# Open-table fibre laser cutter for flat sheet

**Who and why**
- Sheet-metal shops that cut their own steel, run the machine themselves and pay for every repair.
- They load by trolley or crane, and work inside their own interlocked laser screen.

**What it must do**
- Cut sheet of 1500 x 3000 mm with a 1500 W source, on 220 V AC.
- Carry a full sheet 16 mm thick (565 kg).
- Move at 60 m/min, and accelerate at 0.7 g in both directions.
- Carry a cutting head of up to 6 kg.
- Cut a 1 m test square true within 0.1 mm.
- Let one person slide in sheet up to 3 mm thick from a trolley, at 700 to 800 mm above the floor.

**Running and repair**
- The operator can cut replacements for whatever the beam wears away on this machine.
- One person clears the scrap from the long sides, without tools.
- An emergency stop can be reached from every side.

**Must fit**
- Floor space 4.8 x 2.7 m.
- A 2.5 t forklift lifts the machine without source, chiller and cabinet, which stand apart.
- The fibre ends in a QBH plug. It may bend to a radius of 200 mm where it moves and 150 mm where it is fixed.
- The shop's exhaust hose is 200 mm; its blower draws 0.7 m³/s.

**Volume and cost**
- 200 machines a year.
- Works cost below EUR 11,000, without source, chiller and cabinet.

**Maker**
- A machine builder that works mainly in steel tube and sheet.
- Its largest milling table takes 2440 x 1220 mm.
- There is no budget for press dies.

The designer's answer:

## The sheet lies still

A 16 mm sheet weighs 565 kg; the parts that carry the nozzle can weigh less than half of that. Moving the sheet under a fixed bridge also needs twice its length, 6 m, and the floor gives 4.8 m. So the sheet rests and a gantry runs along it, with a carriage across and a short upright slide for the head.

Overtravel adds to the stroke. On each side, 10 mm separates the software limit from its switch and 35 mm the switch from its buffer. The travel between buffers is therefore 3090 mm along and 1590 mm across, for 3000 and 1500 of cutting.

## A bed longer than the mill

The bed is 4100 mm long and the mill takes 2440. Having the whole weldment milled outside would cost freight and hire on every machine, which the cost limit argues against. Instead, each side gets a rail seat in two halves of 1910 mm, milled here from flat bar. Jack screws set the halves into one plane, to 0.02 mm a metre, on 4 mm of poured epoxy. The welded tube below may then be bowed by up to 3 mm.

A mineral-cast bed would damp better. Two side walls of 200 x 600 x 4100 mm weigh 2 x 0.2 x 0.6 x 4.1 x 2400 = 2360 kg, which leaves the forklift 140 kg for everything else. Sawn and welded S235 box tube wins. Each side has a 200 x 200 x 8 top tube, a 150 x 100 x 6 low tube and five posts between them.

Feet stand only at the corners, so four settings level the bed. With about 150 kg of gantry at mid span, the top tube alone would sag 1470 x 3950³ / (48 x 210,000 x 3.78e7) = 0.24 mm. Posts and low tube reduce this, and the head's height sensor follows what remains.

## Reaching 60 m/min over three metres

A ball screw fails on length. With a 32 mm core and 3.1 m between bearings it whips near 630 rpm, which at 40 mm lead is 25 m/min. Racks have no such limit.

Each side of the gantry has a 1.5 kW servo, a 5:1 reducer and a pinion that rolls 200 mm a turn. At 2000 rpm that allows 80 m/min. The rated force is 7.2 x 5 x 0.95 / 0.0318 = 1075 N a side. The gantry, with its rotors, is estimated at 270 kg and needs 270 x 6.87 = 1850 N for 0.7 g. Two drives give 2150 N; one would reach only 0.4 g. The reducer is rated at 50 N m and sees 34.

In an emergency the reducers' 100 N m peak gives 6280 N. From 1 m/s the gantry runs 10 mm before the drives react and 22 mm while they brake, 32 of the 35 mm before the buffers. That holds up to 314 kg, so the gantry must be weighed before release.

The carriage has a 1 kW servo on the same reducer and pinion: 716 N, enough for 104 kg at 0.7 g. Carriage and slide are estimated at 54 kg, plus the rotor's inertia.

The gantry runs on two size 25 rails with four blocks. With the carriage at one end, a block carries about 0.75 kN at rest, and a few times that in an emergency stop; blocks of this size are rated above 20 kN. The right rail lies against a milled shoulder. The left stands 1 mm off its own and is lined up by the gantry, so the two don't fight.

## One beam that holds rails, rack and legs

A 4 mm steel box of the beam's outline is as stiff as an aluminium one with 15 mm walls, and weighs 20 kg/m. But 4 mm can't hold rail screws. Three welded bars of 30 x 15 for rails and rack bring it to 30 kg/m, and the weldment must still be relieved and milled.

A sand-cast A356 beam has its lands and legs in one piece, at about 27 kg/m before its openings. At 200 a year a pattern pays where a die wouldn't. The casting has one core, carried through openings in its faces, 1 degree of draft and 3 mm of milling stock. At 2110 mm it fits the mill.

## Supports that the beam eats

The sheet rests on 31 toothed slats, 3 mm thick and 100 mm apart. Each carries 5540 / 31 = 179 N. Across the full 1530 mm between the outer combs, a slat would sag about 3 mm at its 38 mm valleys. A middle comb halves the span and brings this below 0.1 mm.

The beam crosses the middle comb, so it stands loose on the spine and lifts out. The outer combs are welded into the table, 12.5 mm outside the cutting area. A slat is 1584 mm long and fits along this machine's own table. The middle comb, 3138 x 110 mm, fits at 22 degrees. Folded shields protect the cross members and the spine under the cutting area. Those of the cross members run on over the spine to the middle comb; if they ended beside it, 110 mm of the spine would lie bare at each crossing. A replacement also needs a press brake.

Ball transfers and a sill at 746 mm, 1 mm above the slats, guide thin sheet in.

## Scrap and fume share the space below

The spine, a 200 mm box tube, is also the fume duct. Thirty-six ports of 50 mm open into six bays, and the rear outlet takes the 200 mm hose. The blower's 0.7 m³/s runs at 24 m/s in the outlet's 194 mm bore, fast enough to carry dust. In the spine's front third it stays below 7 m/s, so dust settles there and is vacuumed out through the ports.

Hopper sheets at 63 degrees lead scrap into six drawers, each with four loose bins of 3.9 litres. They shut the bays below, so that air comes down past the sheet, and pull out under the side covers. The bins end 25 mm short of the drawer at either end, so that hands reach the lips by which they are lifted.

## Nozzle, fibre and leads

The head plate runs on two size 15 rails, driven by a 400 W servo and a 16 x 10 ball screw: 1.27 x 0.9 x 2π / 0.01 = 720 N. A 10 mm lead can run back under the head's weight, so the motor has a brake. Between its switches the nozzle travels from 6 mm below new slat tips to 98 above.

The fibre sets the chain sizes. It bends at 242 mm in the long chain and at 200 in the middle of the other two; fixed turns keep 150. The long chain lies beside the bed, where a hanger on the gantry reaches it. Water unions lie below the electric sockets.

## Covers without dies

Covers are 1.5 mm DC01, laser cut and folded. One 1999 mm panel makes the front, and two make each side. Raised surrounds are screwed from behind. Bellows shield the rails and racks of bed and beam, and hook-and-loop tape lets them peel off. The head's short rails and screw have only their housing against dust.

Guides, racks, reducers, servos, head, chains and bellows are bought.

## Order of assembly and service

Weld, stress relieve and paint the bed; level it; set and grout the seats; fit the bed's panels and the table. Then come rails and racks, the gantry built on a bench, carriage, slide, chains, bellows and other covers, head and drawers. Each rack is reamed and dowelled in place. Thirteen grease nipples are reached from outside the covers.

## Check against the brief

- **Sheet, source and supply:** met; 1500 x 3000 mm between software limits, a 1500 W head and 220 V drives.
- **565 kg load:** met; the slats see about 12 MPa. With the middle comb worn out they see 47, and an outer comb about 43; S235 yields at 235.
- **60 m/min:** met; the rack motors allow 80.
- **0.7 g:** to be tested, since the moving masses are estimates.
- **6 kg head:** met; its 59 N is small beside 720.
- **0.1 mm square:** to be tested on a cut part.
- **Loading:** height met at 746 mm. The push is open: a 3 mm sheet weighs 106 kg and sags onto the slats, where friction of 0.2 alone takes 210 N. Ball rows that rise between the slats have to be designed, and the push tested.
- **Wear parts:** met for slats and middle comb; shields also need folding. The cross members' shields cover the spine between its own shields, and the last 10 mm of the cross members, as both belong to the welded bed. Still missed at the slits between the shields, up to 3 mm wide, where some of the beam reaches the spine. A lap that closes them has to be worked out; the model has none.
- **Scrap:** met, without tools. Without bins, a drawer's 20.6 litres, brim-full at 2.35 kg a litre, would be 48 kg, too much for one person to lift. So the drawer, about 50 kg with full bins, is only dragged out onto the floor, and the bins are lifted one by one: 3.9 x 2.35 = 9.2 kg of scrap and 1.6 kg of bin, about 11 kg. On the right, the handles lie 250 mm in under the chain tray.
- **Stops:** met; buttons on two opposite corners serve all four sides.
- **Floor:** met; 4300 x 2405 mm over outlet and chain tray.
- **Forklift:** missed with an ordinary truck. The mass, estimated at 2150 kg, is below 2.5 t, but its centre lies more than 1 m out on the forks, and such trucks are usually rated at 0.5 m. A 2.5 t truck could tip. Before release, the buyer must agree to a crane, or to a larger truck that lifts from the left, is rated for the machine's weighed mass at 1.15 m and has forks that reach the far low tube.
- **Fibre:** met for the QBH plug and the fixed turns of 150 mm. Missed where it moves, if it shifts to the inner wall of the chain behind the beam: 200 - 35 / 2 + 9 / 2 = 187 mm. Both smaller chains need shelves that hold it in the middle, or a larger radius; neither is drawn yet.
- **Exhaust:** hose size met; fume capture to be tested. Without dampers, all bays draw at once, over an empty table at only 0.7 / 4.5 = 0.16 m/s. If fume escapes, each bay needs a damper.
- **Cost:** not costed; parts and hours must be priced before release. Grouted seats, sawn tube, shared panels and the absence of dies serve it.

Greasing is by hand, and the racks are brushed with the bellows peeled back. That saves a pump but relies on the operator. A worn outer comb means work on the table's welds.

design.py (build123d, millimetres) builds the pieces and their assembly, and ends with product, the parts list, where each made piece names the folder of its shop programs. Its other words: bodies: what moves as one, the first standing still; joins: how the copies of a body hold; joints: a tree, each at 0 in the pose drawn; stops: copies that meet at the end of a range; couples: gears, screws, belts and cables; cables: drawn only; order: each copy with the way it comes from, and how far; show: about six seconds of the product at work; comes_out: pulls right out; slings: cloth or cord fast to two bodies; carries: the load of its use; yearly: how many are made in a year; spec: the ratings, loads, sizes and flows of such a product; drives: what moves each axis; tools: tool points with their payload; unit: two parts of one bought reducer or screw. Part 1 of 5:

FILE: design.py
"""Open-table fibre laser cutter, 1500 x 3000, 1500 W. x lies across the bed, y along it, z up."""

import math
from collections import defaultdict
from contextlib import contextmanager
from functools import cache
from typing import NamedTuple

from build123d import *


# ---------------------------------------------------------------- bed, from the floor under its middle
FRAME_X, FRAME_Y, FRAME_TOP = 1050, 2050, 670  # half sizes and height of the weldment
SIDE_TUBE, END_TUBE = (200, 200, 8), (150, 200, 6)  # width, height, wall
LOW_TUBE, LEG_TUBE = (150, 100, 6), (150, 150, 6)
CROSS_TUBE, SPINE_TUBE = (100, 150, 6), (200, 200, 6)
LOW_Z, LEG_Z, GRID_TOP = 95, 70, 630  # undersides of the low tubes and legs, top of the inner grid
INNER_X, INNER_Y = FRAME_X - SIDE_TUBE[0], FRAME_Y - END_TUBE[0]
LEG_X, LEG_Y = FRAME_X - LEG_TUBE[0] / 2, FRAME_Y - LEG_TUBE[0] / 2
POST_Y = (-1300, -650, 0, 650, 1300)
BAY_PITCH, FIRST_CROSS = 1060, -1812
CROSS_Y = [FIRST_CROSS + k * BAY_PITCH for k in range(4)]
BAY_Y = [y + BAY_PITCH / 2 for y in CROSS_Y[:3]]
BAY_W, BAY_L = INNER_X - SPINE_TUBE[0] / 2, BAY_PITCH - CROSS_TUBE[0]
BAY_X = INNER_X - BAY_W / 2
# The spine is the fume duct. The drawers shut the bays below, so a blower's 0.7 m3/s (24 m/s in the outlet) comes down through
# the 0.5 m2 left open round a full sheet, at 1.4 m/s. A vacuum hose cleans the duct through its ports and outlet.
SPINE_TOP, SPINE_END = 605, 1500  # low enough for its shields to slope 36 degrees, and shed parts and slag
PORTS, PORT_D, PORT_Z, PORT_PITCH = 6, 50, 545, 130  # into each bay
OUTLET_D, OUTLET_WALL, OUTLET_SLOPE, OUTLET_Z, OUTLET_END = 200, 3, 30, 362, 2175  # at the rear, for a 200 exhaust hose
OUTLET_PLATE, OUTLET_FLANGE = 5, (224, 250)
PAD, PAD_T = 150, 25
FOOT_M, FOOT_D, FOOT_H, FOOT_STUD, FOOT_NUT = 24, 100, 25, 125, 12
HOPPER_Z, HOPPER_INSET, HOPPER_LIP = 485, 200, 30  # each reaches down to a scrap drawer
HOPPER_DROP = HOPPER_Z - LOW_Z
DRAWER, DRAWER_PLAY = (484, 600, 74), 2  # they pull out sideways under the low tubes
BIN, BIN_LIP, BIN_PITCH = (400, 148, 70), 15, 149  # four loose ones in a drawer, 3.9 litres each; 25 at either end is room for fingers
RUNNER_H, RUNNER_LIP, RUNNER_END = 80, 26, 930
HANDLE_D, HANDLE_W, HANDLE_R, HANDLE_END = 10, 200, 25, 1030
RIDGE_Z, SHIELD_SKIRT, SHIELD_SCREW_DROP, SHIELD_GAP = 680, 32, 20, 7  # spatter shields over spine and cross members: bare wear parts
ROOF_L = 746  # the cross members' shields run on over the spine, to the middle comb
DECK_Y, DECK_Z, DECK_RIM = 1412, 632, 36

# ---------------------------------------------------------------- table
TABLE_TUBE, TABLE_END_WALL, TABLE_X = (50, 100, 3), 5, 845
TABLE_TOP = GRID_TOP + TABLE_TUBE[1]
TABLE_Y, TABLE_L = (CROSS_Y[0] + CROSS_Y[3]) / 2, 3 * BAY_PITCH + 60
TABLE_W = 2 * (TABLE_X - TABLE_TUBE[0])
COMB_T, COMB_X, COMB_SLOT, MIDDLE_COMB_TOP = 5, 765, 3.8, 715  # the welded combs stand outside the work area
SLATS, SLAT_PITCH, SLAT_T, SLAT_Z, SLAT_H = 31, 100, 3, 685, 60
TEETH, TOOTH_PITCH, TOOTH_H, TOOTH_TIP = 39, 40, 22, 2
BALL_X, BALL_HOLES, BALL_D, BALL_BELLY = (-600, -200, 200, 600), 48, 19, 24  # ball transfers, for sheet up to 3 thick; heavier plate comes by crane
PASS_LINE = SLAT_Z + SLAT_H + 1  # a sheet slides in level, over sill and balls, just clear of the slats

# ---------------------------------------------------------------- covers of the bed
THIN, MEDIUM, THICK, HEAVY = 1.5, 2, 3, 5  # sheet, bent with an inner radius of one thickness
EDGE_BREAK = 0.3  # every cut blank is brushed on both faces before it is bent, welded or coated
PANEL_R = 4.5  # the long panels are bent on a wider die
STAND_OFF, SKIRT_LOW, PANEL_L = 55, 190, 1999  # the grey panels stand off the frame
PANEL_FLANGE, PANEL_LEG, PANEL_NOTCH = 95, 35, (105, 33)  # the notches clear the bed stops
COVER_X, COVER_Y, PANEL_TOP = FRAME_X + STAND_OFF, FRAME_Y + STAND_OFF, FRAME_TOP + THIN
PROUD, GREEN_TOP = 20, 657  # the green surrounds are raised pans
SIDE_GREEN = dict(end=1995, top=1830, foot=1600, band=355)  # from the bed's middle: end, top and foot of the slope; height of the band
END_GREEN = dict(end=1060, top=840, foot=548, band=315)
REAR_GREEN = END_GREEN | dict(foot=492, band=250)  # passes under the outlet
POST_LEG, POST_CHAMFER = 105, 45
SILL_BACK, SILL_D, SILL_TOP, SILL_FLANGE = 10, 145, PASS_LINE, 32
CAP_IN, CAP_OUT, CAP_D, CAP_TOP = 865, 1080, 195, 788
CAP_BROW, CAP_UNDERCUT, CAP_LIP = (45, 13), (75, 53), 20
STOP_BUTTON_Z, STOP_BUTTON_L, STOP_BUTTON_CORNERS = 620, 34, (1, 3)  # on the front right and rear left posts

# ---------------------------------------------------------------- bought guides and drives
class Guide(NamedTuple):
    """A profile rail and its block."""
    size: int
    width: float
    height: float
    hole: float
    head: float
    sink: float
    top: float
    gap: float
    block_w: float
    block_l: float
    steel_l: float
    along: float
    across: float
    thread: int
    deep: float

    @property
    def port(self):
        """From the block's middle to the grease port on top of each end cap."""
        return round((self.steel_l + self.block_l) / 4)


GUIDE_25 = Guide(25, 23, 22, 7, 11, 9, 40, 5.5, 48, 84, 58, 35, 35, 6, 8)
GUIDE_20 = Guide(20, 20, 17.5, 6, 9.5, 8.5, 30, 4.6, 44, 77.5, 50.5, 36, 32, 5, 6)
GUIDE_15 = Guide(15, 15, 15, 4.5, 7.5, 5.3, 28, 4.3, 34, 61.4, 39.4, 26, 26, 4, 5)
RAIL_PITCH, Y_RAIL_L, X_RAIL_L, Z_RAIL_L = 60, 3720, 1880, 350  # the blocks stay on with a buffer squeezed flat
MODULE, PINION_TEETH, FEED = 2, 30, 200  # helical; the pinion rolls 200 a turn
PINION_R, TOOTH_STEP = FEED / math.tau, FEED / PINION_TEETH
HELIX = math.acos(MODULE * math.pi / TOOTH_STEP)
PRESSURE = math.atan(math.tan(math.radians(20)) / math.cos(HELIX))
RACK, RACK_L, RACK_HOLES, RACK_PITCH, RACK_HOLE_Y, RACK_SINK = 24, 1760, 14, 125, 9, 7
MESH = RACK - MODULE + PINION_R  # from the rack's back to the pinion's axis
RATIO, REDUCER_SQ, REDUCER_H, REDUCER_PILOT, REDUCER_PCD = 5, 98, 100, 90, 115
OUTPUT_D, OUTPUT_SHOULDER, OUTPUT_END, KEY_W = 24, 21, 61, 8  # below the reducer's flange
PINION_FACE, PINION_END, END_WASHER = 25, 69, 3
SERVO_SQ, SERVO_PILOT, SERVO_PCD, SERVO_FLANGE, SERVO_SHAFT = 130, 110, 145, 12, (22, 55)
Y_SERVO_L, X_SERVO_L, SERVO_PLUGS, PLUG_REACH = 168, 148, (80, 125), 0.7  # plugs stand out by 0.7 x the flange
Z_SERVO_SQ, Z_SERVO_PILOT, Z_SERVO_PCD, Z_SERVO_FLANGE, Z_SERVO_SHAFT, Z_SERVO_L = 60, 50, 70, 7, (14, 30), 120
DRIVE_PLATE, DRIVE_T, DRIVE_SLOTS, DRIVE_PLAY, PINION_WINDOW = (116, 176), 15, (70, 152), 6, 76
JACK, JACK_GAP = (15, 44), 3  # the block whose screw pushes a drive into mesh
SWITCH_M, SWITCH_LONG, SWITCH_SHORT, SWITCH_GAP, SWITCH_EDGE = 12, 65, 45, 2, 14
# From a limit switch to its buffer; the software limits lie 10 inside the switches. At 1 m/s the gantry (270 kg with its rotors)
# runs 10 before its drives react, and they stop it in 22 more. Unbraked, its 135 J squeeze two large buffers by 10.
OVERRUN, Z_OVERRUN = 35, 8
BUFFER_D, BUFFER_L, LARGE_BUFFER, BUFFER_Z = 20, 25, 40, 21  # BUFFER_Z: over the rail seat, or the beam's lane
STOP_L, STOP_H, STRIKER_L, STRIKER_H = 64, 42, 50, 32  # both as wide as a large buffer
NIPPLE_THREAD, STRAIGHT_NIPPLE, ANGLED_NIPPLE = 5.5, (7, 3, 0, 3, 0), (9, 12.5, 90, 8, 4.5)  # hexagon and its height; the head's angle, height and foot
FLAG = (90, 16, 10)  # the bar that trips a limit switch

# ---------------------------------------------------------------- Y axis on the bed
# The welded bed is too large for the mill. Each side's seat is milled apart, in halves, then lined up on the bed and grouted
SEAT_X, SEAT_W, SEAT_L, SEAT_H, SHOULDER, RAIL_FLOAT = 945, 90, 1910, 21, 3, 1
GROUT, SEAT_GAP, SEAT_STATIONS, JACK_SPAN = 4, 1, (8, 250), 76  # the grout takes up 3 of bow in the bed either way; a station has a pull screw between two jack screws
SEAT_TOP, Y_RAIL_X, Y_RACK_X, Y_RACK_SHIFT, Y_SWITCH_X, Y_STOP_X = FRAME_TOP + GROUT + SEAT_H, 925, 960, 40, 948, 1015
Y_BUFFER, BED_STOP_L = 1866, 80  # where the buffers meet the gantry
CHAIN_W, CHAIN_H, CHAIN_SIDE, CHAIN_LINK, CHAIN_EARS = 110, 44, 10, 62.5, 130
Y_CHAIN_X, Y_CHAIN_R = 1200, 250  # on the right side of the bed
TRAY_W, TRAY_H, TRAY_L, TRAY_Y, TRAY_Z, TRAY_ARM_PITCH = 156, 50, 1500, -200, 131, 670
ARM = (40, 20, 230)
SOCKET_Y, SOCKET_Z, SOCKET_PLATE, SOCKET_GRID, STUD_PITCH = 1290, 38, (148, 320, 90), (46, 42), 34
STOP_SOCKET_X, STOP_SOCKET_Z = 450, 420  # on the rear panel

# ---------------------------------------------------------------- gantry, from the guide blocks' top under the beam's middle
GANTRY_Y = -500
GANTRY = Pos(0, GANTRY_Y, SEAT_TOP + GUIDE_25.top)
FOOT_X, FOOT_Y, FOOT_T, FOOT_EAR = (870, 1070), (-345, 293), 30, (1092, 60)
Y_BLOCK_Y, Y_DRIVE_Y = (-225, 175), 180
SWEEP_Z = -52  # nothing that sweeps the bed's top hangs lower: 8 over the panels' screws
GUARD_X, GUARD_W, GUARD_DROP, GUARD_NOTCH = (-52, 50), 110, -SWEEP_Z, (-21, 12)  # round a Y pinion; the rack passes through the notch
BEAM_X, BEAM_Y, BEAM_LOW, BEAM_TOP, BEAM_WALL, BEAM_LEG_X = 1055, 86, 151, 301, 15, 860
BEAM_LAND, BEAM_FACE, BEAM_FLOOR, BEAM_STOCK, BEAM_DRAFT = 311, 90, 30, 3, 1  # machined top lands and faces
BEAM_PITCH, CORE_HOLE, CORE_HOLE_Z, BEAM_WINDOW, BEAM_SLOT = 310, 50, 245, (170, 80), (170, 24)
BEAM_MID, RIB_T, CAST_R = 231, 12, 3  # ribs
CORE_TIE, END_PRINT = (100, 70), 90  # an opening between box and leg, and one print for both
X_RACK_Y, X_TOP_RAIL_Y, X_FRONT_RAIL_Z, X_LAND_Y = -55, 68, 185, 50
X_STROKE, X_STOP_Y, X_SWITCH_Y = 795, 24, -15  # to each side, to the buffers; stops and switches lie in the pinion's lane
X_ANCHOR, BRACKET_X, BRACKET_PAD = 1050, (-465, -155, 465), (60, 120)
END_COVER_IN, END_COVER_OUT, MOTOR_BOX_X, MOTOR_BOX_Y = 1060, {-1: COVER_X, 1: 1250}, 900, 114
END_FRONT, END_STEP, END_REAR = -150, 100, FOOT_Y[1] + MEDIUM
END_LOW, END_TOP, END_BOX_TOP, END_CHAMFER = {-1: SWEEP_Z, 1: -45}, 387, 320, 40
HANGER_Y = (-146, -100)  # carries the Y chain's moving end
DUCT_X, DUCT_Y, DUCT_Z, DUCT_R, DUCT_MOUTH = (-590, -95), (130, 315), (355, 477), 35, (100, 90)
X_CHAIN_Y, X_CHAIN_R, X_CHAIN_END = 414, 200, 100  # behind the beam
X_TRAY_X, X_TRAY_Z = (-780, 690), 90  # 80 over the slats, clear of parts that tip up
PLEAT, CLOTH, FOLD_OPEN, FOLD_SHUT, BELLOWS_FLANGE = 25, 0.3, 38, 2, 2  # one fold's length, at 75% open and shut on its stiffener
PLEAT_PITCH = 40
Y_BELLOWS_Z, X_BELLOWS_Y, X_BELLOWS_Z = (SWEEP_Z, FOOT_T), (-155, 112), (165, 324, 370)  # X: front hem, rear hem, top

# ---------------------------------------------------------------- carriage, from the top blocks' faces over the beam's middle
CARRIAGE_X, CARRIAGE_Z = 30, BEAM_LAND + GUIDE_20.top
CARRIAGE = GANTRY * Pos(CARRIAGE_X, 0, CARRIAGE_Z)
CARRIAGE_W, CARRIAGE_REAR, CARRIAGE_T, X_BLOCK_X = 113, 94, 25, (55, 66)  # half width; top and front blocks, whose screws straddle the Z rails
BASE_BACK, BASE_T, BASE_Z = -BEAM_FACE - GUIDE_20.top, 20, (-181, 210)
BASE_FRONT = BASE_BACK - BASE_T
GUSSET = (90, 165, 15)
Z_RAIL_X, Z_RAIL_Z, Z_BLOCK_Z, Z_RANGE = 66, -1, (-51, 99), (-85, 35)  # at the top, head plate and nut block leave a finger's 25 under the mount
Z_SHOULDER = (5, 2)  # width, height: each Z rail lies against one
SCREW_Y, SCREW_D, SCREW_LEAD, SCREW_L = BASE_FRONT - 24, 16, 10, 205
JOURNAL, DRIVE_END, FLOAT_NECK, FLOAT_END = (12, 36), (10, 15), (14, 11.2), (10, 11)
NUT_D, NUT_L, NUT_FLANGE, NUT_PCD = 28, 57, (48, 40, 10), 38
FIXED_BEARING, FLOAT_BEARING, SPACER, SPACER_PLAY, LOCK_NUT = (12, 28, 8), (10, 26, 8), (17, 6), 0.2, (22, 8)  # 7001 and 6000
COUPLING, COUPLING_Z = (30, 35), 38
MOUNT_Y, MOUNT_WING, MOUNT_NECK, MOUNT_H, MOUNT_WINDOW = -196, (65, 25), 34, 86, (44, 20, 76)
RETAINER, PAIR_PROUD = (46, 6, 22), 0.3  # the fixed pair stands out of its seat, so the retainer clamps it without play
BLOCK_W, BLOCK_D, FLOAT_H, FLOAT_PLAY, NUT_BLOCK_H, Z_BUFFER_X = 92, 47, 20, 0.5, 35, 35
FLOAT_TOP = BASE_Z[1] - SCREW_L
NUT_BLOCK_Z = FLOAT_TOP + BUFFER_L - Z_RANGE[0]
PLATE_W, PLATE_Z, PLATE_T, CHANNEL = 170, (-146, 149), 35, (96, 20)
PLATE_BACK = BASE_FRONT - GUIDE_15.top
PLATE_FRONT = PLATE_BACK - PLATE_T
ARM_X, ARM_LOW, ARM_REAR, ARM_NOTCH = (-45, 105), -26, X_CHAIN_Y + 63, (45, X_CHAIN_Y - 70)  # carries the X chain's moving end
ARM_Z = X_TRAY_Z + MEDIUM + 2 * X_CHAIN_R - CARRIAGE_Z - HEAVY
CLIP_X, CLIP_T, CLIP_W, CLIP_FOOT, HOSE_CLIP, LEAD_CLIP, FIBRE_CLIP = 78, 3, 15, 18, 16, 12, 9  # hold the head's leads where they begin to flex
HOUSING_Y = dict(front=-207, notch=-160, step=-30, heel=122, rear=310)
HOUSING_Z = dict(low=-182, notch=32, tail=142, mouth=246, step=334, top=427)
HOUSING_MOUTH, HOUSING_WINDOW, HOUSING_WINDOW_AT = 176, (128, 60), (229, 235)
JUNCTION, JUNCTION_HOLES = (100, 50, 16), (84, 14)  # a bought distributor
GROMMET = (40, 32, 48, 2.2)  # hole, bore, flange, lip
TRUNK_PLUG, SWITCH_PLUGS, PLUG_D, PLUG_H = (20, 14), [(x, -12) for x in (-30, -10, 10, 30)], 15, 12  # M12, IEC 61076-2-101
Z_CHAIN_W, Z_CHAIN_H, Z_CHAIN_LINK, Z_CHAIN_EARS, Z_CHAIN_R = 45, 34, 46, 70, 200  # carries the fibre from the housing's roof to the head
Z_LOOP_Z, MAST_W, MAST_Z = 430, 56, (131, 152, 190, 305)  # the loop's centre; the mast's foot, joggle and top
Z_CHAIN_END, FIBRE_R = 270, 150  # the chain's moving end; the fibre's least fixed radius

# ---------------------------------------------------------------- cutting head, from the nozzle's tip
HEAD_BACK, NOZZLE_Z = 45, -260  # the nozzle can follow worn slats 6 down before the low switch trips
HEAD = CARRIAGE * Pos(0, PLATE_FRONT - HEAD_BACK, NOZZLE_Z)
HEAD_W, HEAD_Z, HEAD_HOLES = 32, (75, 310), (42, 150, 320)
LENS_D, FOCUS_LENS_Z, COLLIMATOR_Z, WINDOW_Z, FOCUS_TRAVEL, FOCUS_X, FOCUS_LEAD = 30, 125, 200, 93, 10, 48, 2
FIBRE_TOP, FIBRE_PLUG_D, FIBRE_PORT_Z = 470, 30, (382, 418)

X, Y, Z = Vector(1, 0, 0), Vector(0, 1, 0), Vector(0, 0, 1)
HALF_TURN = Rot(0, 0, 180)
BOTH = (Pos(), HALF_TURN)
SIDES = (-1, 1)
LOW = (Align.CENTER, Align.CENTER, Align.MIN)


# ================================================================ holes and screws
PITCH = {3: 0.5, 4: 0.7, 5: 0.8, 6: 1, 8: 1.25, 10: 1.5, 12: 1, 24: 3}  # M12 is fine, for the switches
CLEARANCE = {3: 3.4, 4: 4.5, 5: 5.5, 6: 6.6, 8: 9, 10: 11}
LOOSE = {5: 6.5, 6: 7.5}  # in folded sheet, for the scatter of bends and welds
COUNTERBORE = {4: 8, 5: 10, 6: 11, 8: 15, 10: 18}
CAP_HEAD = {4: 7, 5: 8.5, 6: 10, 8: 13, 10: 16}
CLINCH = {5: (6.4, 8.7, 2)}
LEAD_IN, REAM_STOCK, DRILL_POINT = 0.5, 0.2, 0.3
DOWEL_SLOT = 2  # between the centres of its ends


def turned(place, way):
    return (place * Pos(way)).position - place.position


def row(count, pitch):
    return [(k - (count - 1) / 2) * pitch for k in range(count)]


def square(pitch_circle, z=0):
    half = pitch_circle / math.sqrt(8)
    return [(a * half, b * half, z) for a in SIDES for b in SIDES]


class Bore(NamedTuple):
    """One hole. kind: drill, sink (flat floor), tap, ream or seat (bored); the last two are H7 and have a lead-in. A pointed one ends in the drill's cone.
    One that is reamed together is made at assembly, through the piece that lies on it; that piece has the lead-in. A slot takes a dowel, and lies along a direction."""
    kind: str
    at: Vector
    way: Vector
    d: float
    depth: float
    through: bool = True
    pointed: bool = False
    together: bool = False
    along: Vector = None

    @property
    def drilled(self):  # a blind tapped or reamed hole is drilled deeper
        return self.depth if self.through or self.kind not in ("tap", "ream") else self.depth + (0.5 if self.pointed else 3 * PITCH[self.d])


def bores(kind, points, way, d, depth, through=True):
    return [Bore(kind, Vector(p), Vector(way), d, depth, through) for p in points]


class Fixing(NamedTuple):
    """Screws of one size: at lies under each head, way along the shank; grip is the thickness that they clamp."""
    head: str
    d: int
    length: int
    at: list
    way: Vector
    grip: float

    def on(self, *places):
        return self._replace(at=[(place * Pos(p)).position for place in places for p in self.at], way=turned(places[0], self.way))

    def seen_from(self, place):
        return self.on(place.inverse())

    def deeper(self, depth):
        return [Vector(p) + self.way * depth for p in self.at]

    def clear(self, sink=0, d=None):
        holes = bores("drill", self.deeper(-sink), self.way, d or (LOOSE if self.head == "Button" else CLEARANCE)[self.d], sink + self.grip)
        return holes + (bores("sink", self.deeper(-sink), self.way, COUNTERBORE[self.d], sink, False) if sink else [])

    def tapped(self, wall=0):
        blind = math.ceil(self.length - self.grip + 2 * PITCH[self.d])
        return bores("tap", self.deeper(self.grip), self.way, self.d, wall or blind, bool(wall))

    def reamed(self, pointed=False):
        """Blind, so that an upright dowel can't drop out."""
        return [Bore("ream", at, self.way, self.d, self.length - self.grip + 0.5, False, pointed) for at in self.deeper(self.grip)]

    def reamed_together(self):
        return [hole._replace(together=True) for hole in self.reamed(pointed=True)]

    def located(self, wall=0):
        """In the piece that goes over two dowels, through its wall or blind: a hole that places it, and a slot in line with it that only keeps it from turning."""
        hole, other = bores("ream", self.deeper(self.grip), -self.way, self.d, wall or self.grip + 0.5, bool(wall))
        return [hole, other._replace(kind="slot", along=(other.at - hole.at).normalized())]

    def pierced(self, d, wall):
        return bores("drill", self.deeper(self.grip), self.way, d, wall)

    def threads(self, depth):
        return [thread(False, self.d, p, q) for p, q in zip(self.deeper(self.grip), self.deeper(self.grip + depth))]


class Nipple(NamedTuple):
    """A grease nipple M6 at mouth, and its way to a port: straight along way, then across. An angled one points toward aim."""
    mouth: Vector
    way: Vector
    port: Vector
    aim: Vector = None

    def holes(self):
        run = (self.port - self.mouth).dot(self.way)
        cross = self.mouth + self.way * run - self.port
        tap = Bore("tap", self.mouth, self.way, 6, 8, False)
        if cross.length < 1:
            return [tap, Bore("drill", self.mouth, self.way, 5, run)]
        return [tap, Bore("drill", self.mouth, self.way, 5, run + 2, False, pointed=True), Bore("drill", self.port, cross.normalized(), 3, cross.length, False)]


def thread(male, d, start, end, pitch=None):
    return {"male": male, "d": d, "pitch": pitch or PITCH[d], "from": list(start), "to": list(end)}


def dowel_slot(h):
    mouth = Plane(h.at, x_dir=h.along, z_dir=h.way)
    with BuildPart(mode=Mode.PRIVATE) as slot:
        with BuildSketch(mouth):
            SlotCenterToCenter(DOWEL_SLOT, h.d + 2 * LEAD_IN)
        extrude(amount=LEAD_IN, taper=45)
        with BuildSketch(mouth):
            SlotCenterToCenter(DOWEL_SLOT, h.d)
        extrude(amount=h.depth)
    return slot.part.solid()


def drill(holes):
    """Cuts the holes out of the part that is being built."""
    tools = []
    for h in holes:
        tool = dowel_slot(h) if h.kind == "slot" else Solid.make_cylinder(h.d / 2, h.depth, Plane(h.at, z_dir=h.way))
        if h.drilled > h.depth:
            tool = tool.fuse(Solid.make_cylinder((h.d - (PITCH[h.d] if h.kind == "tap" else REAM_STOCK)) / 2, h.drilled, Plane(h.at, z_dir=h.way)))
        if h.pointed:
            r = (h.d - REAM_STOCK * (h.kind == "ream")) / 2
            tool = tool.fuse(Solid.make_cone(r, 0, 2 * r * DRILL_POINT, Plane(h.at + h.way * h.drilled, z_dir=h.way)))
        if h.kind in ("ream", "seat") and not h.together:
            tool = tool.fuse(Solid.make_cone(h.d / 2 + LEAD_IN, h.d / 2, LEAD_IN, Plane(h.at, z_dir=h.way)))
        tools.append(tool)
    add(tools, mode=Mode.SUBTRACT)


def block(x, y, z, mode=Mode.ADD):
    """A box between two x, two y and two z."""
    with Locations((sum(x) / 2, sum(y) / 2, sum(z) / 2)):
        Box(abs(x[1] - x[0]), abs(y[1] - y[0]), abs(z[1] - z[0]), mode=mode)


def rod(d, start, end, at=(0, 0), mode=Mode.ADD):
    """An upright cylinder between two heights."""
    with Locations((*at, (start + end) / 2)):
        Cylinder(d / 2, abs(end - start), mode=mode)


def about(middle, size):
    return middle - size / 2, middle + size / 2


# ================================================================ bent sheet
def bent(points, t, radius=None):
    """The section of a bent strip whose one face follows the points; the metal lies to their left."""
    r, p = radius or t, [Vector(q) for q in points]
    ways = [(b - a).normalized() for a, b in zip(p, p[1:])]
    sides = []
    for shift in (0, t):
        here, edges = p[0] + Z.cross(ways[0]) * shift, []
        for corner, a, b in zip(p[1:], ways, ways[1:]):
            turn = math.copysign(1, a.cross(b).Z)
            reach = r + t if turn > 0 else r
            back = reach * math.tan(math.acos(a.dot(b)) / 2)
            start, end = corner - a * back + Z.cross(a) * shift, corner + b * back + Z.cross(b) * shift
            if (start - here).length > 1e-6:
                edges.append(Edge.make_line(here, start))
            edges.append(Edge.make_tangent_arc(start, a, end))
            here = end
        sides.append([*edges, Edge.make_line(here, p[-1] + Z.cross(ways[-1]) * shift)])
    ends = [Edge.make_line(q, q + Z.cross(way) * t) for q, way in ((p[0], ways[0]), (p[-1], ways[-1]))]
    return Face(Wire([*sides[0], ends[1], *sides[1][::-1], ends[0]]))


def strip(points, t, span, plane=Plane.YZ, radius=None):
    """Adds a bent strip that runs over span along the plane's normal."""
    extrude(plane.offset(span[0]) * bent(points, t, radius), amount=span[1] - span[0], dir=plane.z_dir)


def pan(plane, outline, flanges, t, radius=None):
    """Adds a sheet on the plane, outline anticlockwise, with flanges {edge: points (outward, up) from that edge}."""
    p, n = [Vector(q) for q in outline], len(outline)
    ways = [(p[(k + 1) % n] - p[k]).normalized() for k in range(n)]
    back, r = [0] * n, radius or t
    for k, legs in flanges.items():
        angle = math.atan2(legs[0][1], legs[0][0])
        back[k] = (r + t if angle > 0 else r) * math.tan(abs(angle) / 2)
    corners = []
    for k in range(n):
        a, b = ways[k - 1], ways[k]
        corners.append(p[k] + (b * back[k - 1] - a * back[k]) / a.cross(b).Z)
    extrude(plane * Face(Wire.make_polygon(corners)), amount=t, dir=plane.z_dir)
    for k, legs in flanges.items():
        relief = []
        for other, a, b in (((k - 1) % n, ways[k - 1], ways[k]), ((k + 1) % n, ways[k], ways[(k + 1) % n])):
            hollow = Vector(legs[0]).length * math.tan(math.acos(a.dot(b)) / 2) if a.cross(b).Z < 0 else 0
            relief.append(math.ceil(hollow + t) if other in flanges else 0)
        start, end = corners[k] + ways[k] * relief[0], corners[(k + 1) % n] - ways[k] * relief[1]
        out = ways[k].cross(Z)
        section = Plane(start + out * back[k], x_dir=out, z_dir=-ways[k]) * bent([(-back[k], 0), (0, 0), *legs], t, r)
        extrude(plane * section, amount=(end - start).length, dir=turned(plane.location, ways[k]))


def sheet(outline, t, plane=Plane.XY):
    """Adds a flat sheet on the plane."""
    extrude(plane * Face(Wire.make_polygon(outline)), amount=t, dir=plane.z_dir)


def window(plane, size, radius, depth):
    """Cuts a round-cornered opening."""
    with BuildSketch(plane) as opening:
        RectangleRounded(*size, radius)
    extrude(opening.sketch, amount=depth, both=True, mode=Mode.SUBTRACT)


# ================================================================ where things sit, and what screws them down
ALONG_Y, UPRIGHT = Rot(0, 0, 90), Rot(0, -90, 0)
SIDE_TUBE_AT = Pos(FRAME_X - SIDE_TUBE[0] / 2, 0, FRAME_TOP - SIDE_TUBE[1] / 2) * ALONG_Y
END_TUBE_AT = Pos(0, -LEG_Y, FRAME_TOP - END_TUBE[1] / 2)
LOW_SIDE_AT = Pos(LEG_X, 0, LOW_Z + LOW_TUBE[1] / 2) * ALONG_Y
LOW_END_AT = Pos(0, -LEG_Y, LOW_Z + LOW_TUBE[1] / 2)
SPINE_START = OUTLET_PLATE - INNER_Y
SPINE_AT = Pos(0, (SPINE_START + SPINE_END) / 2, SPINE_TOP - SPINE_TUBE[1] / 2) * ALONG_Y
CROSS_AT = Pos(BAY_X, 0, GRID_TOP - CROSS_TUBE[1] / 2)
TABLE_SIDE_AT = Pos(TABLE_X - TABLE_TUBE[0] / 2, 0, GRID_TOP + TABLE_TUBE[1] / 2) * ALONG_Y
TABLE_END_AT = Pos(0, (TABLE_TUBE[0] - TABLE_L) / 2, GRID_TOP + TABLE_TUBE[1] / 2)
ROOF_AT = Pos(COMB_X - 15 - ROOF_L / 2, 0, 0)
RUNNER_START = BAY_X - DRAWER[0] / 2 - MEDIUM  # its turned-in end stops the drawer
RUNNER_AT = [Plane((RUNNER_START, s * (DRAWER[1] / 2 + DRAWER_PLAY + MEDIUM), LOW_Z - RUNNER_H / 2), x_dir=X, z_dir=Y * -s).location for s in SIDES]
DRAWER_AT = Pos(BAY_X, 0, LOW_Z - RUNNER_H + MEDIUM)
HANDLE_AT, HANDLE_L = Pos(DRAWER[0] / 2, 0, DRAWER[2] / 2), HANDLE_END - BAY_X - DRAWER[0] / 2

# A panel's own x runs along the wall, its y inward.
END_PANEL_AT = Pos(0, -COVER_Y, 0)
SIDE_PANEL_AT = {s: Pos(COVER_X, s * (PANEL_L + 1) / 2, 0) * ALONG_Y for s in SIDES}
CORNER_AT = [Pos(a * COVER_X, b * COVER_Y, 0) * Rot(0, 0, angle) for a, b, angle in ((-1, -1, 0), (1, -1, 90), (1, 1, 180), (-1, 1, 270))]
SILL_AT = Pos(0, SILL_BACK - COVER_Y, 0)
STOP_BUTTON_AT = Plane((POST_CHAMFER / 2, POST_CHAMFER / 2, STOP_BUTTON_Z), x_dir=-Z, z_dir=-X - Y).location
STOP_SOCKET_AT = Plane((-STOP_SOCKET_X, 0, STOP_SOCKET_Z), z_dir=-Y).location
LUG_T, LUG_END, LUG_WASHER = 1, (24, 0, 3.5), 0.7  # an earth lug lies on a toothed washer, on a spot masked from paint
PANEL_TOP_SCREWS = Fixing("Button", 6, 12, [(x, PANEL_FLANGE - 12, PANEL_TOP) for x in row(4, 530)], -Z, THIN)
PANEL_LOW_SCREWS = Fixing("Button", 6, 12, [(x, STAND_OFF - THIN, SKIRT_LOW - 22) for x in row(4, 530)], Y, THIN)
GREEN_SCREWS = Fixing("Button", 6, 12, [(x, THIN, z) for x in row(3, 880) for z in (225, 285)], -Y, THIN)
REAR_GREEN_SCREWS = GREEN_SCREWS._replace(at=[(x, y, z) for x, y, z in GREEN_SCREWS.at if x or z < REAR_GREEN["band"]])
CORNER_SCREWS = Fixing("Button", 6, 12, [(91, 76, PANEL_TOP), (76, 91, PANEL_TOP)], -Z, THIN)
SILL_SCREWS = Fixing("Button", 6, 12, [(x, SILL_D + 19, PANEL_TOP) for x in row(4, 500)], -Z, THIN)
DECK_SCREWS = {s: Fixing("Button", 6, 12, [(s * (INNER_X - THIN), y, DECK_Z + 17) for y in (1500, 1800)], X * s, THIN) for s in SIDES}
SHIELD_SCREWS = Fixing("Button", 6, 12, [(SPINE_TUBE[0] / 2 + MEDIUM, y, SPINE_TOP - SHIELD_SCREW_DROP) for y in row(2, 800)], -X, MEDIUM)
ROOF_SCREWS = Fixing("Button", 6, 12, [(x, CROSS_TUBE[0] / 2 + MEDIUM, GRID_TOP - SHIELD_SCREW_DROP) for x in row(2, 500)], -Y, MEDIUM)
TABLE_SCREW = Fixing("Cap", 6, 12, [(TABLE_X - TABLE_TUBE[0] / 2, 0, GRID_TOP + TABLE_TUBE[2] + LUG_WASHER)], -Z, TABLE_TUBE[2] + LUG_WASHER)  # their toothed washers earth the table
BALL_SCREWS = Fixing("Button", 5, 10, [(x, 0, MEDIUM) for x in row(2, BALL_HOLES)], -Z, MEDIUM)
BALL_AT = [Pos(x, 0, TABLE_TUBE[1] / 2) for x in BALL_X]
ARM_Y = [TRAY_Y + s * TRAY_L / 2 + y for s in SIDES for y in row(3, TRAY_ARM_PITCH)]
TRAY_SCREWS = Fixing("Button", 6, 16, [(x, 0, MEDIUM) for x in row(2, CHAIN_EARS)], -Z, MEDIUM)
CHAIN_END_SCREWS, SOCKET_PLATE_SCREWS = (TRAY_SCREWS.on(Pos(0, 0, t))._replace(grip=MEDIUM + t) for t in (THICK, HEAVY))


def rail_screws(guide, length, screw):
    count = int((length - 16) // RAIL_PITCH) + 1
    return Fixing("Cap", guide.thread, screw, [(x, 0, guide.height - guide.sink) for x in row(count, RAIL_PITCH)], -Z, guide.height - guide.sink)


def block_screws(guide, screw, grip):
    return Fixing("Cap", guide.thread, screw, [(a * guide.along / 2, b * guide.across / 2, guide.top + grip) for a in SIDES for b in SIDES], -Z, grip)


Y_RAIL_SCREWS, X_RAIL_SCREWS, Z_RAIL_SCREWS = rail_screws(GUIDE_25, Y_RAIL_L, 25), rail_screws(GUIDE_20, X_RAIL_L, 20), rail_screws(GUIDE_15, Z_RAIL_L, 20)
Y_BLOCK_SCREWS, X_BLOCK_SCREWS, Z_BLOCK_SCREWS = block_screws(GUIDE_25, 25, 18), block_screws(GUIDE_20, 16, 11), block_screws(GUIDE_15, 25, 20.5)
RACK_SCREWS = Fixing("Cap", 6, 30, [(x, RACK_HOLE_Y, RACK - RACK_SINK) for x in row(RACK_HOLES, RACK_PITCH)], -Z, RACK - RACK_SINK)
RACK_DOWEL = Fixing("Dowel", 6, 30, [(0, RACK_HOLE_Y, 18)], -Z, 18)  # the shoulder lines a rack up; one dowel in its middle fixes it lengthwise

# A stop, striker or flag has its own x toward the end of travel.
STOP_SCREWS = Fixing("Cap", 8, 40, [(x, 0, 27) for x in (30, 52)], -Z, 27)
STRIKER_SCREWS = Fixing("Cap", 8, 40, [(-13, y, -23) for y in row(2, 20)], Z, 23)
FLAG_SCREWS = Fixing("Button", 5, 20, [(x, 0, FLAG[2]) for x in (66, 82)], -Z, FLAG[2])
TRIP = MEDIUM + SWITCH_EDGE + OVERRUN  # from a buffer's face back to its flag
Y_SWITCHES = ((-1, 1), (1, 1), (1, -1))  # side, end: one a side at the rear squares the gantry
Y_RAIL_AT = {s: Pos(s * Y_RAIL_X, 0, SEAT_TOP) * ALONG_Y for s in SIDES}
Y_RACK_AT = {(s, e): Pos(s * Y_RACK_X, Y_RACK_SHIFT + e * RACK_L / 2, SEAT_TOP) * Rot(0, 0, -90 * s) for s in SIDES for e in SIDES}
BED_STOP_AT = {(s, e): Pos(s * Y_STOP_X, e * (Y_BUFFER + LARGE_BUFFER), SEAT_TOP) * Rot(0, 0, 90 * e) for s in SIDES for e in SIDES}
Y_FLAG_AT = {(s, e): Pos(s * Y_SWITCH_X, e * (Y_BUFFER - TRIP), SEAT_TOP + SHOULDER) * Rot(0, 0, 90 * e) for s, e in Y_SWITCHES}
SEAT_AT = {(s, e): Pos(s * SEAT_X, e * (SEAT_L + SEAT_GAP) / 2, FRAME_TOP + GROUT) * ALONG_Y for s in SIDES for e in SIDES}
SEAT_NAME = {(-1, -1): "Left hand rail seat", (1, -1): "Right hand rail seat", (-1, 1): "Left rear rail seat", (1, 1): "Right rear rail seat"}
GROUT_AT = Pos(SEAT_X, 0, FRAME_TOP) * ALONG_Y
PULL_SINK, PULL_HOLE = 9, 10  # the seat can shift by 1 under the head
SEAT_SCREWS = {s: Fixing("Cap", 8, 30, [(x, s * (SEAT_X - Y_SWITCH_X), SEAT_H + SHOULDER - PULL_SINK) for x in row(*SEAT_STATIONS)], -Z, SEAT_H + SHOULDER - PULL_SINK + GROUT) for s in SIDES}
SEAT_JACKS = Fixing("Set", 6, 20, [(x, y, 20 - GROUT) for x in row(*SEAT_STATIONS) for y in row(2, JACK_SPAN)], -Z, 0)
Y_RANGE = (-Y_BUFFER - (GANTRY_Y + FOOT_Y[0] - MEDIUM), Y_BUFFER - (GANTRY_Y + FOOT_Y[1] + MEDIUM))
X_RANGE = (-X_STROKE - CARRIAGE_X, X_STROKE - CARRIAGE_X)

# A drive's origin lies under its plate, with the rack toward -x.
CLAMP_WASHER = 1.6
CLAMP_SCREWS = Fixing("Cap", 8, 30, [(x, y, DRIVE_T + CLAMP_WASHER) for x in row(2, DRIVE_SLOTS[0]) for y in row(2, DRIVE_SLOTS[1])], -Z, DRIVE_T + CLAMP_WASHER)
REDUCER_SCREWS = Fixing("Cap", 8, 20, square(REDUCER_PCD, -6), Z, 6)
SERVO_SCREWS = Fixing("Cap", 8, 25, square(SERVO_PCD, SERVO_FLANGE), -Z, SERVO_FLANGE)
PINION_SCREW = Fixing("Cap", 8, 20, [(0, 0, -OUTPUT_END - 0.5 - END_WASHER)], Z, END_WASHER + 0.5)
JACK_AT = Pos(DRIVE_PLATE[0] / 2 + JACK_GAP + JACK[0] / 2, 0, 0)
JACK_SCREWS = Fixing("Cap", 5, 25, [(0, y, JACK[0]) for y in row(2, 28)], -Z, JACK[0])

# On the gantry.
Y_DRIVE_AT = {s: Pos(s * (Y_RACK_X + MESH), Y_DRIVE_Y, FOOT_T - DRIVE_T) * Rot(0, 0, 90 - 90 * s) for s in SIDES}
GUARD_AT = {s: Y_DRIVE_AT[s] * Pos(0, 0, DRIVE_T - FOOT_T) for s in SIDES}
GUARD_SCREWS = Fixing("Button", 5, 10, [(x, y, -THIN) for x in row(2, 68) for y in row(2, 84)], Z, THIN)
Y_BLOCK_AT = {s: [Pos(s * Y_RAIL_X, y, -GUIDE_25.top) * ALONG_Y for y in Y_BLOCK_Y] for s in SIDES}
Y_SWITCH_Z = SHOULDER + FLAG[2] + SWITCH_GAP - GUIDE_25.top
Y_SWITCH_AT = {side: [(s * Y_SWITCH_X, FOOT_Y[e > 0] - e * SWITCH_EDGE) for s, e in Y_SWITCHES if s == side] for side in SIDES}
Y_STRIKER_AT = {s: [Pos(s * Y_STOP_X, FOOT_Y[e > 0], 0) * Rot(0, 0, 90 * e) for e in SIDES] for s in SIDES}
Y_NIPPLES = {s: [Nipple(Vector(s * FOOT_X[0], y + GUIDE_25.port, FOOT_T / 2), X * s, Vector(s * Y_RAIL_X, y + GUIDE_25.port, 0)) for y in Y_BLOCK_Y] for s in SIDES}
GANTRY_LUG_AT = Pos(FOOT_X[1] - 18, FOOT_Y[1] - 11, FOOT_T)
FOOT_AT = {s: Pos(s * sum(FOOT_X) / 2, 0, 0) for s in SIDES}
LEG_SCREWS = {s: Fixing("Cap", 10, 40, [(s * x, y, 11) for x in (900, 1025) for y in row(2, 104)], Z, FOOT_T - 11) for s in SIDES}
LEG_DOWELS = {s: Fixing("Dowel", 10, 40, [(s * x, 0, 10) for x in (900, 1025)], Z, FOOT_T - 10) for s in SIDES}
Y_FRAME_AT = {(s, e): FOOT_AT[s] * Pos(0, FOOT_Y[e > 0] + (e - s) * MEDIUM / 2, 0) * Rot(0, 0, 90 - 90 * s) for s in SIDES for e in SIDES}
Y_FRAME_SCREWS = {e: Fixing("Button", 5, 12, [(x, FOOT_Y[e > 0] + e * MEDIUM, 10) for x in row(2, 140)], Y * -e, MEDIUM) for e in SIDES}
HANGER_SCREWS = Fixing("Cap", 6, 16, [(FOOT_X[1] + HEAVY, sum(HANGER_Y) / 2 + y, FOOT_T / 2) for y in row(2, 24)], -X, HEAVY)
Y_CHAIN_LOW = TRAY_Z + MEDIUM + CHAIN_H / 2
Y_CHAIN_TOP = Y_CHAIN_LOW + 2 * Y_CHAIN_R + CHAIN_H / 2 - GANTRY.position.Z
Y_CHAIN_SCREWS = Fixing("Button", 5, 16, [(Y_CHAIN_X + x, HANGER_Y[1] - 22, Y_CHAIN_TOP + HEAVY) for x in row(2, CHAIN_W - CHAIN_SIDE)], -Z, HEAVY)
X_RAIL_AT = [Pos(0, X_TOP_RAIL_Y, BEAM_LAND), Pos(0, -BEAM_FACE, X_FRONT_RAIL_Z) * Rot(90, 0, 0)]
X_RACK_AT = Pos(0, X_RACK_Y, BEAM_LAND)
X_BUFFER = X_STROKE + CARRIAGE_W + MEDIUM  # where the buffers meet the carriage
X_STOP_AT = {s: Pos(s * (X_BUFFER + LARGE_BUFFER), X_STOP_Y, BEAM_TOP) * Rot(0, 0, 90 - 90 * s) for s in SIDES}
X_FLAG_AT = [Pos(s * (X_BUFFER - TRIP), X_SWITCH_Y, BEAM_TOP) * Rot(0, 0, 90 - 90 * s) for s in SIDES]
ANCHOR_SCREWS = {s: Fixing("Cap", 6, 16, [(s * (X_ANCHOR - 17), y, BEAM_TOP + THICK) for y in (-10, 30)], -Z, THICK) for s in SIDES}
END_TOP_SCREWS = {s: Fixing("Button", 5, 10, [(s * (END_COVER_IN + 20), y, END_TOP) for y in row(2, 120)], -Z, THIN) for s in SIDES}
MOTOR_BOX_SCREWS = {s: Fixing("Button", 5, 12, [(s * (MOTOR_BOX_X - 18), y, FOOT_T + THIN) for y in (135, 255)], -Z, THIN) for s in SIDES}
BRACKET_SCREWS = Fixing("Cap", 8, 16, [(0, BEAM_FACE + THICK, BEAM_MID + z) for z in row(2, 70)], -Y, THICK)
DUCT_AT = Pos(sum(DUCT_X) / 2, sum(DUCT_Y) / 2, DUCT_Z[0])
DUCT_L, DUCT_W, DUCT_H = (b - a for a, b in (DUCT_X, DUCT_Y, DUCT_Z))
DUCT_SCREWS = {s: Fixing("Button", 5, 10, [(x, s * DUCT_W / 2, 22) for x in row(2, 380)], Y * -s, THIN) for s in SIDES}
DUCT_ENTRY, DUCT_JUNCTION_AT = (-BEAM_PITCH - DUCT_AT.position.X, 0, 0), Pos(-110, 0, MEDIUM) * HALF_TURN
JUNCTION_SCREWS = Fixing("Cap", 5, 25, [(x, JUNCTION_HOLES[1], JUNCTION[2]) for x in row(2, JUNCTION_HOLES[0])], -Z, JUNCTION[2])
X_CHAIN_LOW = X_TRAY_Z + MEDIUM + CHAIN_H / 2
X_CHAIN_FIXED = X_CHAIN_END  # under the moving end at mid travel
X_TRAY_SCREWS = Fixing("Button", 5, 10, [(X_CHAIN_FIXED - 25, X_CHAIN_Y + y, X_TRAY_Z + MEDIUM + THICK) for y in row(2, CHAIN_EARS)], -Z, THICK)

# On the carriage.
X_DRIVE_AT = Pos(0, X_RACK_Y + MESH, CARRIAGE_T) * ALONG_Y
X_BLOCK_AT = [[Pos(0, 0, -CARRIAGE_Z) * rail * Pos(s * x, 0, 0) for s in SIDES] for rail, x in zip(X_RAIL_AT, X_BLOCK_X)]
X_SWITCH_Z = BEAM_TOP + FLAG[2] + SWITCH_GAP - CARRIAGE_Z
X_SWITCH_AT = [(s * (CARRIAGE_W - SWITCH_EDGE), X_SWITCH_Y) for s in SIDES]
X_STRIKER_AT = [Pos(s * CARRIAGE_W, X_STOP_Y, 0) * Rot(0, 0, 90 - 90 * s) for s in SIDES]
Z_SWITCH_Y = SCREW_Y + NUT_FLANGE[1] / 2 + SWITCH_GAP
Z_SWITCH_AT = [(30, FLOAT_TOP + BUFFER_L + Z_OVERRUN), (30, BASE_Z[1] - BUFFER_L - Z_OVERRUN)]
FACING_FRONT = Rot(90, 0, 0) * Rot(0, 0, 90)
Z_RAIL_AT = [Pos(s * Z_RAIL_X, BASE_FRONT, Z_RAIL_Z) * FACING_FRONT for s in SIDES]
Z_BLOCK_AT = [Pos(s * Z_RAIL_X, BASE_FRONT, z) * FACING_FRONT for s in SIDES for z in Z_BLOCK_Z]
BASE_SCREWS = Fixing("Cap", 8, 30, [(x, BASE_FRONT + 9, CARRIAGE_T / 2) for x in (-90, -32, 32, 90)], Y, BASE_T - 9)
BASE_DOWELS = Fixing("Dowel", 6, 20, [(x, BASE_BACK - 10, CARRIAGE_T / 2) for x in row(2, 210)], Y, 10)
GUSSET_AT = [Pos(s * (CARRIAGE_W - GUSSET[2] / 2), BASE_BACK, CARRIAGE_T) for s in SIDES]
GUSSET_FRONT_SCREWS = Fixing("Cap", 5, 25, [(0, 7 - BASE_T, z) for z in (45, 135)], Y, BASE_T - 7)
GUSSET_LOW_SCREWS = Fixing("Cap", 5, 25, [(0, y, 12 - CARRIAGE_T) for y in (25, 70)], Z, CARRIAGE_T - 12)
HOUSING_BASE_SCREWS = {s: Fixing("Button", 5, 12, [(s * (CARRIAGE_W + THIN), BASE_FRONT + BASE_T / 2, z) for z in (110, 185)], X * -s, THIN) for s in SIDES}
HOUSING_GUSSET_SCREW = {s: Fixing("Button", 5, 12, [(s * (CARRIAGE_W + THIN), -65, 65)], X * -s, THIN) for s in SIDES}
X_FRAME_SCREWS = {s: Fixing("Button", 5, 12, [(s * (CARRIAGE_W + MEDIUM), y, 9) for y in (-68, 68)], X * -s, MEDIUM) for s in SIDES}
X_FRAME_LOW_SCREW = {s: Fixing("Button", 5, 12, [(s * (CARRIAGE_W + MEDIUM), BASE_FRONT + BASE_T / 2, -116)], X * -s, MEDIUM) for s in SIDES}
MOUNT_AT, FLOAT_AT, NUT_BLOCK_AT = (Pos(0, SCREW_Y, z) for z in (BASE_Z[1], FLOAT_TOP, NUT_BLOCK_Z))
MOUNT_SCREWS = Fixing("Cap", 8, 40, [(x, BASE_FRONT + BASE_T / 2 - SCREW_Y, MOUNT_WING[1]) for x in row(2, 86)], -Z, MOUNT_WING[1])
MOUNT_DOWELS = Fixing("Dowel", 6, 30, [(x, BASE_FRONT + BASE_T / 2 - SCREW_Y, 18) for x in row(2, 114)], -Z, 18)
COVER_SCREWS = Fixing("Button", 5, 10, [(x, MOUNT_Y - SCREW_Y - THIN, sum(MOUNT_WINDOW[1:]) / 2) for x in row(2, 56)], Y, THIN)
RETAINER_SCREWS = Fixing("Cap", 4, 16, square(48, -RETAINER[1]), Z, RETAINER[1])
Z_SERVO_SCREWS = Fixing("Cap", 4, 16, square(Z_SERVO_PCD, Z_SERVO_FLANGE), -Z, Z_SERVO_FLANGE)
FLOAT_SCREWS = Fixing("Cap", 5, 50, [(x, BASE_FRONT - SCREW_Y - BLOCK_D + 9, -FLOAT_H / 2) for x in row(2, 52)], Y, BLOCK_D - 9)
FLOAT_DOWELS = Fixing("Dowel", 6, 20, [(x, BASE_FRONT - SCREW_Y - 10, -FLOAT_H / 2) for x in row(2, 76)], Y, 10)
NUT_SCREWS = Fixing("Cap", 5, 20, [*square(NUT_PCD, -NUT_FLANGE[2]), *((x, 0, -NUT_FLANGE[2]) for x in row(2, NUT_PCD))], Z, NUT_FLANGE[2])
NUT_BLOCK_SCREWS = Fixing("Cap", 6, 20, [(x, PLATE_FRONT + 7 - SCREW_Y, z) for x in row(2, 68) for z in (7, 23)], Y, PLATE_T - CHANNEL[1] - 7)
NUT_BLOCK_DOWELS = Fixing("Dowel", 6, 20, [(x, PLATE_BACK - CHANNEL[1] - 12 - SCREW_Y, 10) for x in row(2, 44)], Y, 12)
HEAD_SCREWS = Fixing("Cap", 6, 20, [(s * HEAD_HOLES[0], HEAD_BACK - 8, z) for s in SIDES for z in HEAD_HOLES[1:]], Y, 8)
HEAD_DOWELS = Fixing("Dowel", 6, 20, [(s * HEAD_HOLES[0], HEAD_BACK - 12, sum(HEAD_HOLES[1:]) / 2) for s in SIDES], Y, 12)
ARM_SCREWS = Fixing("Cap", 6, 16, [(x, CARRIAGE_REAR + HEAVY, 13) for x in (0, 55, 92)], -Y, HEAVY)
ARM_JUNCTION_AT = Pos(sum(ARM_X) / 2, 250, ARM_Z + HEAVY)
X_CHAIN_SCREWS = Fixing("Button", 5, 16, [(X_CHAIN_END - 22, X_CHAIN_Y + y, ARM_Z) for y in row(2, CHAIN_W - CHAIN_SIDE)], Z, HEAVY)
CLIP_AT = {s: Pos(s * CLIP_X, BASE_FRONT + BASE_T / 2, BASE_Z[1]) * Rot(0, 0, 90 - 90 * s) for s in SIDES}
CLIP_SCREW = Fixing("Button", 5, 12, [(CLIP_FOOT, 0, CLIP_T)], -Z, CLIP_T)
CARRIAGE_LUG_AT = {s: Plane((s * 45, BASE_BACK, 120), x_dir=Z, z_dir=Y).location for s in SIDES}
HEAD_LUG_AT = Plane((HEAD_W, 5, 140), x_dir=-Y, z_dir=X).location
TOP_PORT_X, FRONT_PORT_X = (x - GUIDE_20.port for x in X_BLOCK_X)
CARRIAGE_NIPPLES = [Nipple(Vector(x, CARRIAGE_REAR, CARRIAGE_T / 2), -Y, Vector(x, X_TOP_RAIL_Y, 0)) for x in row(2, 2 * TOP_PORT_X)]

BASE_NIPPLES = [Nipple(Vector(x, BASE_FRONT + BASE_T / 2, BASE_Z[0]), Z, Vector(x, BASE_BACK, X_FRONT_RAIL_Z - CARRIAGE_Z)) for x in row(2, 2 * FRONT_PORT_X)]
NUT_PORT_Z = 8
PLATE_NIPPLES = [Nipple(Vector(x, PLATE_FRONT, z), Y, Vector(x, PLATE_BACK, z), aim) for x in row(2, 2 * Z_RAIL_X)
                 for z, aim in ((Z_BLOCK_Z[0] - GUIDE_15.port, -Z), (Z_BLOCK_Z[1] + GUIDE_15.port, None))]
PLATE_NIPPLES += [Nipple(Vector(0, PLATE_FRONT, NUT_BLOCK_Z + NUT_PORT_Z), Y, Vector(0, PLATE_BACK - CHANNEL[1], NUT_BLOCK_Z + NUT_PORT_Z), X)]

# The fibre turns back behind the X chain's end, enters the housing's right cheek, and rises through its roof into the Z chain.
X_CHAIN_RUN_Z = X_CHAIN_LOW + 2 * X_CHAIN_R - CARRIAGE_Z
HEAD_Y = PLATE_FRONT - HEAD_BACK
FIBRE_RISE_Y, FIBRE_TURN_X, MAST_Y = HEAD_Y + 2 * Z_CHAIN_R, 2 * FIBRE_R, HEAD_Y + Z_CHAIN_H / 2 + THICK
FIBRE_ENTRY = (FIBRE_RISE_Y, X_CHAIN_RUN_Z + 4)
FIBRE_CLIP_AT = Plane((FIBRE_TURN_X + CLIP_T + FIBRE_CLIP / 2, FIBRE_RISE_Y + FIBRE_R, X_CHAIN_RUN_Z), x_dir=Z, z_dir=-X).location
MAST_SCREWS = Fixing("Button", 5, 12, [(x, PLATE_FRONT - THICK, MAST_Z[0] + 9) for x in row(2, 36)], Y, THICK)
Z_CHAIN_SCREWS = Fixing("Button", 5, 16, [(x, MAST_Y, Z_CHAIN_END + 22) for x in row(2, Z_CHAIN_W - CHAIN_SIDE)], -Y, THICK)
Z_CHAIN_FOOT_SCREWS = Fixing("Button", 5, 10, [(x, FIBRE_RISE_Y, HOUSING_Z["step"] + THICK) for x in row(2, Z_CHAIN_EARS)], -Z, THICK)

# A chain's own x points from the loop to its ends; its origin lies under the fixed end.
Y_CHAIN_AT = Pos(Y_CHAIN_X, ARM_Y[3] + 25, TRAY_Z + MEDIUM) * ALONG_Y
X_CHAIN_AT = GANTRY * Pos(X_CHAIN_FIXED, X_CHAIN_Y, X_TRAY_Z + MEDIUM)
Z_CHAIN_AT = CARRIAGE * Plane((0, FIBRE_RISE_Y + Z_CHAIN_H / 2, HOUSING_Z["step"]), x_dir=-Z, z_dir=-Y).location
Y_CHAIN_HEAD = GANTRY_Y + HANGER_Y[1] - Y_CHAIN_AT.position.Y
X_CHAIN_HEAD = CARRIAGE_X + X_CHAIN_END - X_CHAIN_FIXED
Y_LOOP, X_LOOP = Y_CHAIN_HEAD + Y_RANGE[0] / 2 - CHAIN_LINK, X_CHAIN_HEAD + X_RANGE[0] / 2 - CHAIN_LINK  # the loop travels half as far as the moving end, with a link to spare

# The two layers of leads in the Y chain, in the order of their lanes: diameter, sheath, socket. Electric leads are shielded.
EARTH = (4, "green and yellow", "Earth")
GANTRY_LEADS = {
    "gantry earth": EARTH, "left power": (10, "orange", "Power"), "right power": (10, "orange", "Power"),
    "left encoder": (6, "grey", "Encoder"), "gantry trunk": (6, "black", "Signal"), "right encoder": (6, "grey", "Encoder"),
}
CARRIAGE_LEADS = {
    "carriage earth": EARTH, "focus": (6, "black", "Signal"), "height": (4, "black", "Signal"), "carriage trunk": (6, "black", "Signal"),
    "Z encoder": (6, "grey", "Encoder"), "X encoder": (6, "grey", "Encoder"), "X power": (10, "orange", "Power"), "Z power": (8, "orange", "Power"),
    "gas": (8, "white", "Gas"), "water in": (6, "blue", "Hose"), "water out": (6, "blue", "Hose"), "fibre": (9, "yellow", "Fibre"),
}
LEADS = GANTRY_LEADS | CARRIAGE_LEADS
SOCKET_M = {"Power": 25, "Encoder": 16, "Signal": 16, "Stop": 16, "Gas": 16, "Hose": 16, "Fibre": 40}  # the fibre's plug passes through its gland
SOCKET_L, BACK_SHELL = 18, {kind: 30 * (kind in ("Power", "Encoder", "Signal", "Stop")) for kind in SOCKET_M}  # a sealed shell covers the terminals and grips the lead
SOCKET_ROWS = (  # from below: the water lies under all that is electric
    ("water in", "water out", "gas"), ("height", "focus", "fibre"), ("gantry trunk", "carriage trunk", "Z encoder"),
    ("left encoder", "right encoder", "X encoder"), ("left power", "right power"), ("X power", "Z power"))
SOCKET_AT = {name: Vector(x, 0, SOCKET_Z + k * SOCKET_GRID[1]) for k, names in enumerate(SOCKET_ROWS) for name, x in zip(names, row(len(names), SOCKET_GRID[0]))}
SOCKET_PLATE_AT = Pos(Y_CHAIN_X, SOCKET_Y, TRAY_Z + MEDIUM)
STUD_AT = {name: SOCKET_PLATE_AT * Plane((x, HEAVY * min(face, 0), SOCKET_Z + len(SOCKET_ROWS) * SOCKET_GRID[1]), x_dir=Z, z_dir=Y * face).location
           for (name, face), x in zip((("bed earth", 1), ("gantry earth", -1), ("carriage earth", -1), ("supply earth", 1)), row(4, STUD_PITCH))}
FRAME_LUG_AT = Plane((FRAME_X, SOCKET_Y + 130, LOW_Z + 30), x_dir=-Y, z_dir=X).location
LUG_SCREW = Fixing("Button", 6, 16, [(0, 0, LUG_T + LUG_WASHER)], -Z, LUG_T + LUG_WASHER)


# ================================================================ bed
def tube(section, length, holes=()):
    """A box tube along x."""
    w, h, wall = section
    with BuildPart() as part:
        with BuildSketch(Plane.YZ):
            RectangleRounded(w, h, 2 * wall)
            RectangleRounded(w - 2 * wall, h - 2 * wall, wall, mode=Mode.SUBTRACT)
        extrude(amount=length / 2, both=True)
        if holes:
            drill(holes)
    return part.part


def tapped_in(place, wall, *fixings):
    return [hole for fixing in fixings for hole in fixing.seen_from(place).tapped(wall)]


SIDE_TUBE_HOLES = tapped_in(SIDE_TUBE_AT, SIDE_TUBE[2], PANEL_TOP_SCREWS.on(*SIDE_PANEL_AT.values()), CORNER_SCREWS.on(*CORNER_AT[1:3]), DECK_SCREWS[1], DECK_SCREWS[-1].on(HALF_TURN),
                            SEAT_SCREWS[1].on(*(SEAT_AT[1, e] for e in SIDES)))
END_TUBE_HOLES = tapped_in(END_TUBE_AT, END_TUBE[2], PANEL_TOP_SCREWS.on(END_PANEL_AT), SILL_SCREWS.on(SILL_AT))
LOW_SIDE_HOLES = tapped_in(LOW_SIDE_AT, LOW_TUBE[2], PANEL_LOW_SCREWS.on(*SIDE_PANEL_AT.values()), LUG_SCREW.on(FRAME_LUG_AT))
LOW_END_HOLES = tapped_in(LOW_END_AT, LOW_TUBE[2], PANEL_LOW_SCREWS.on(END_PANEL_AT))
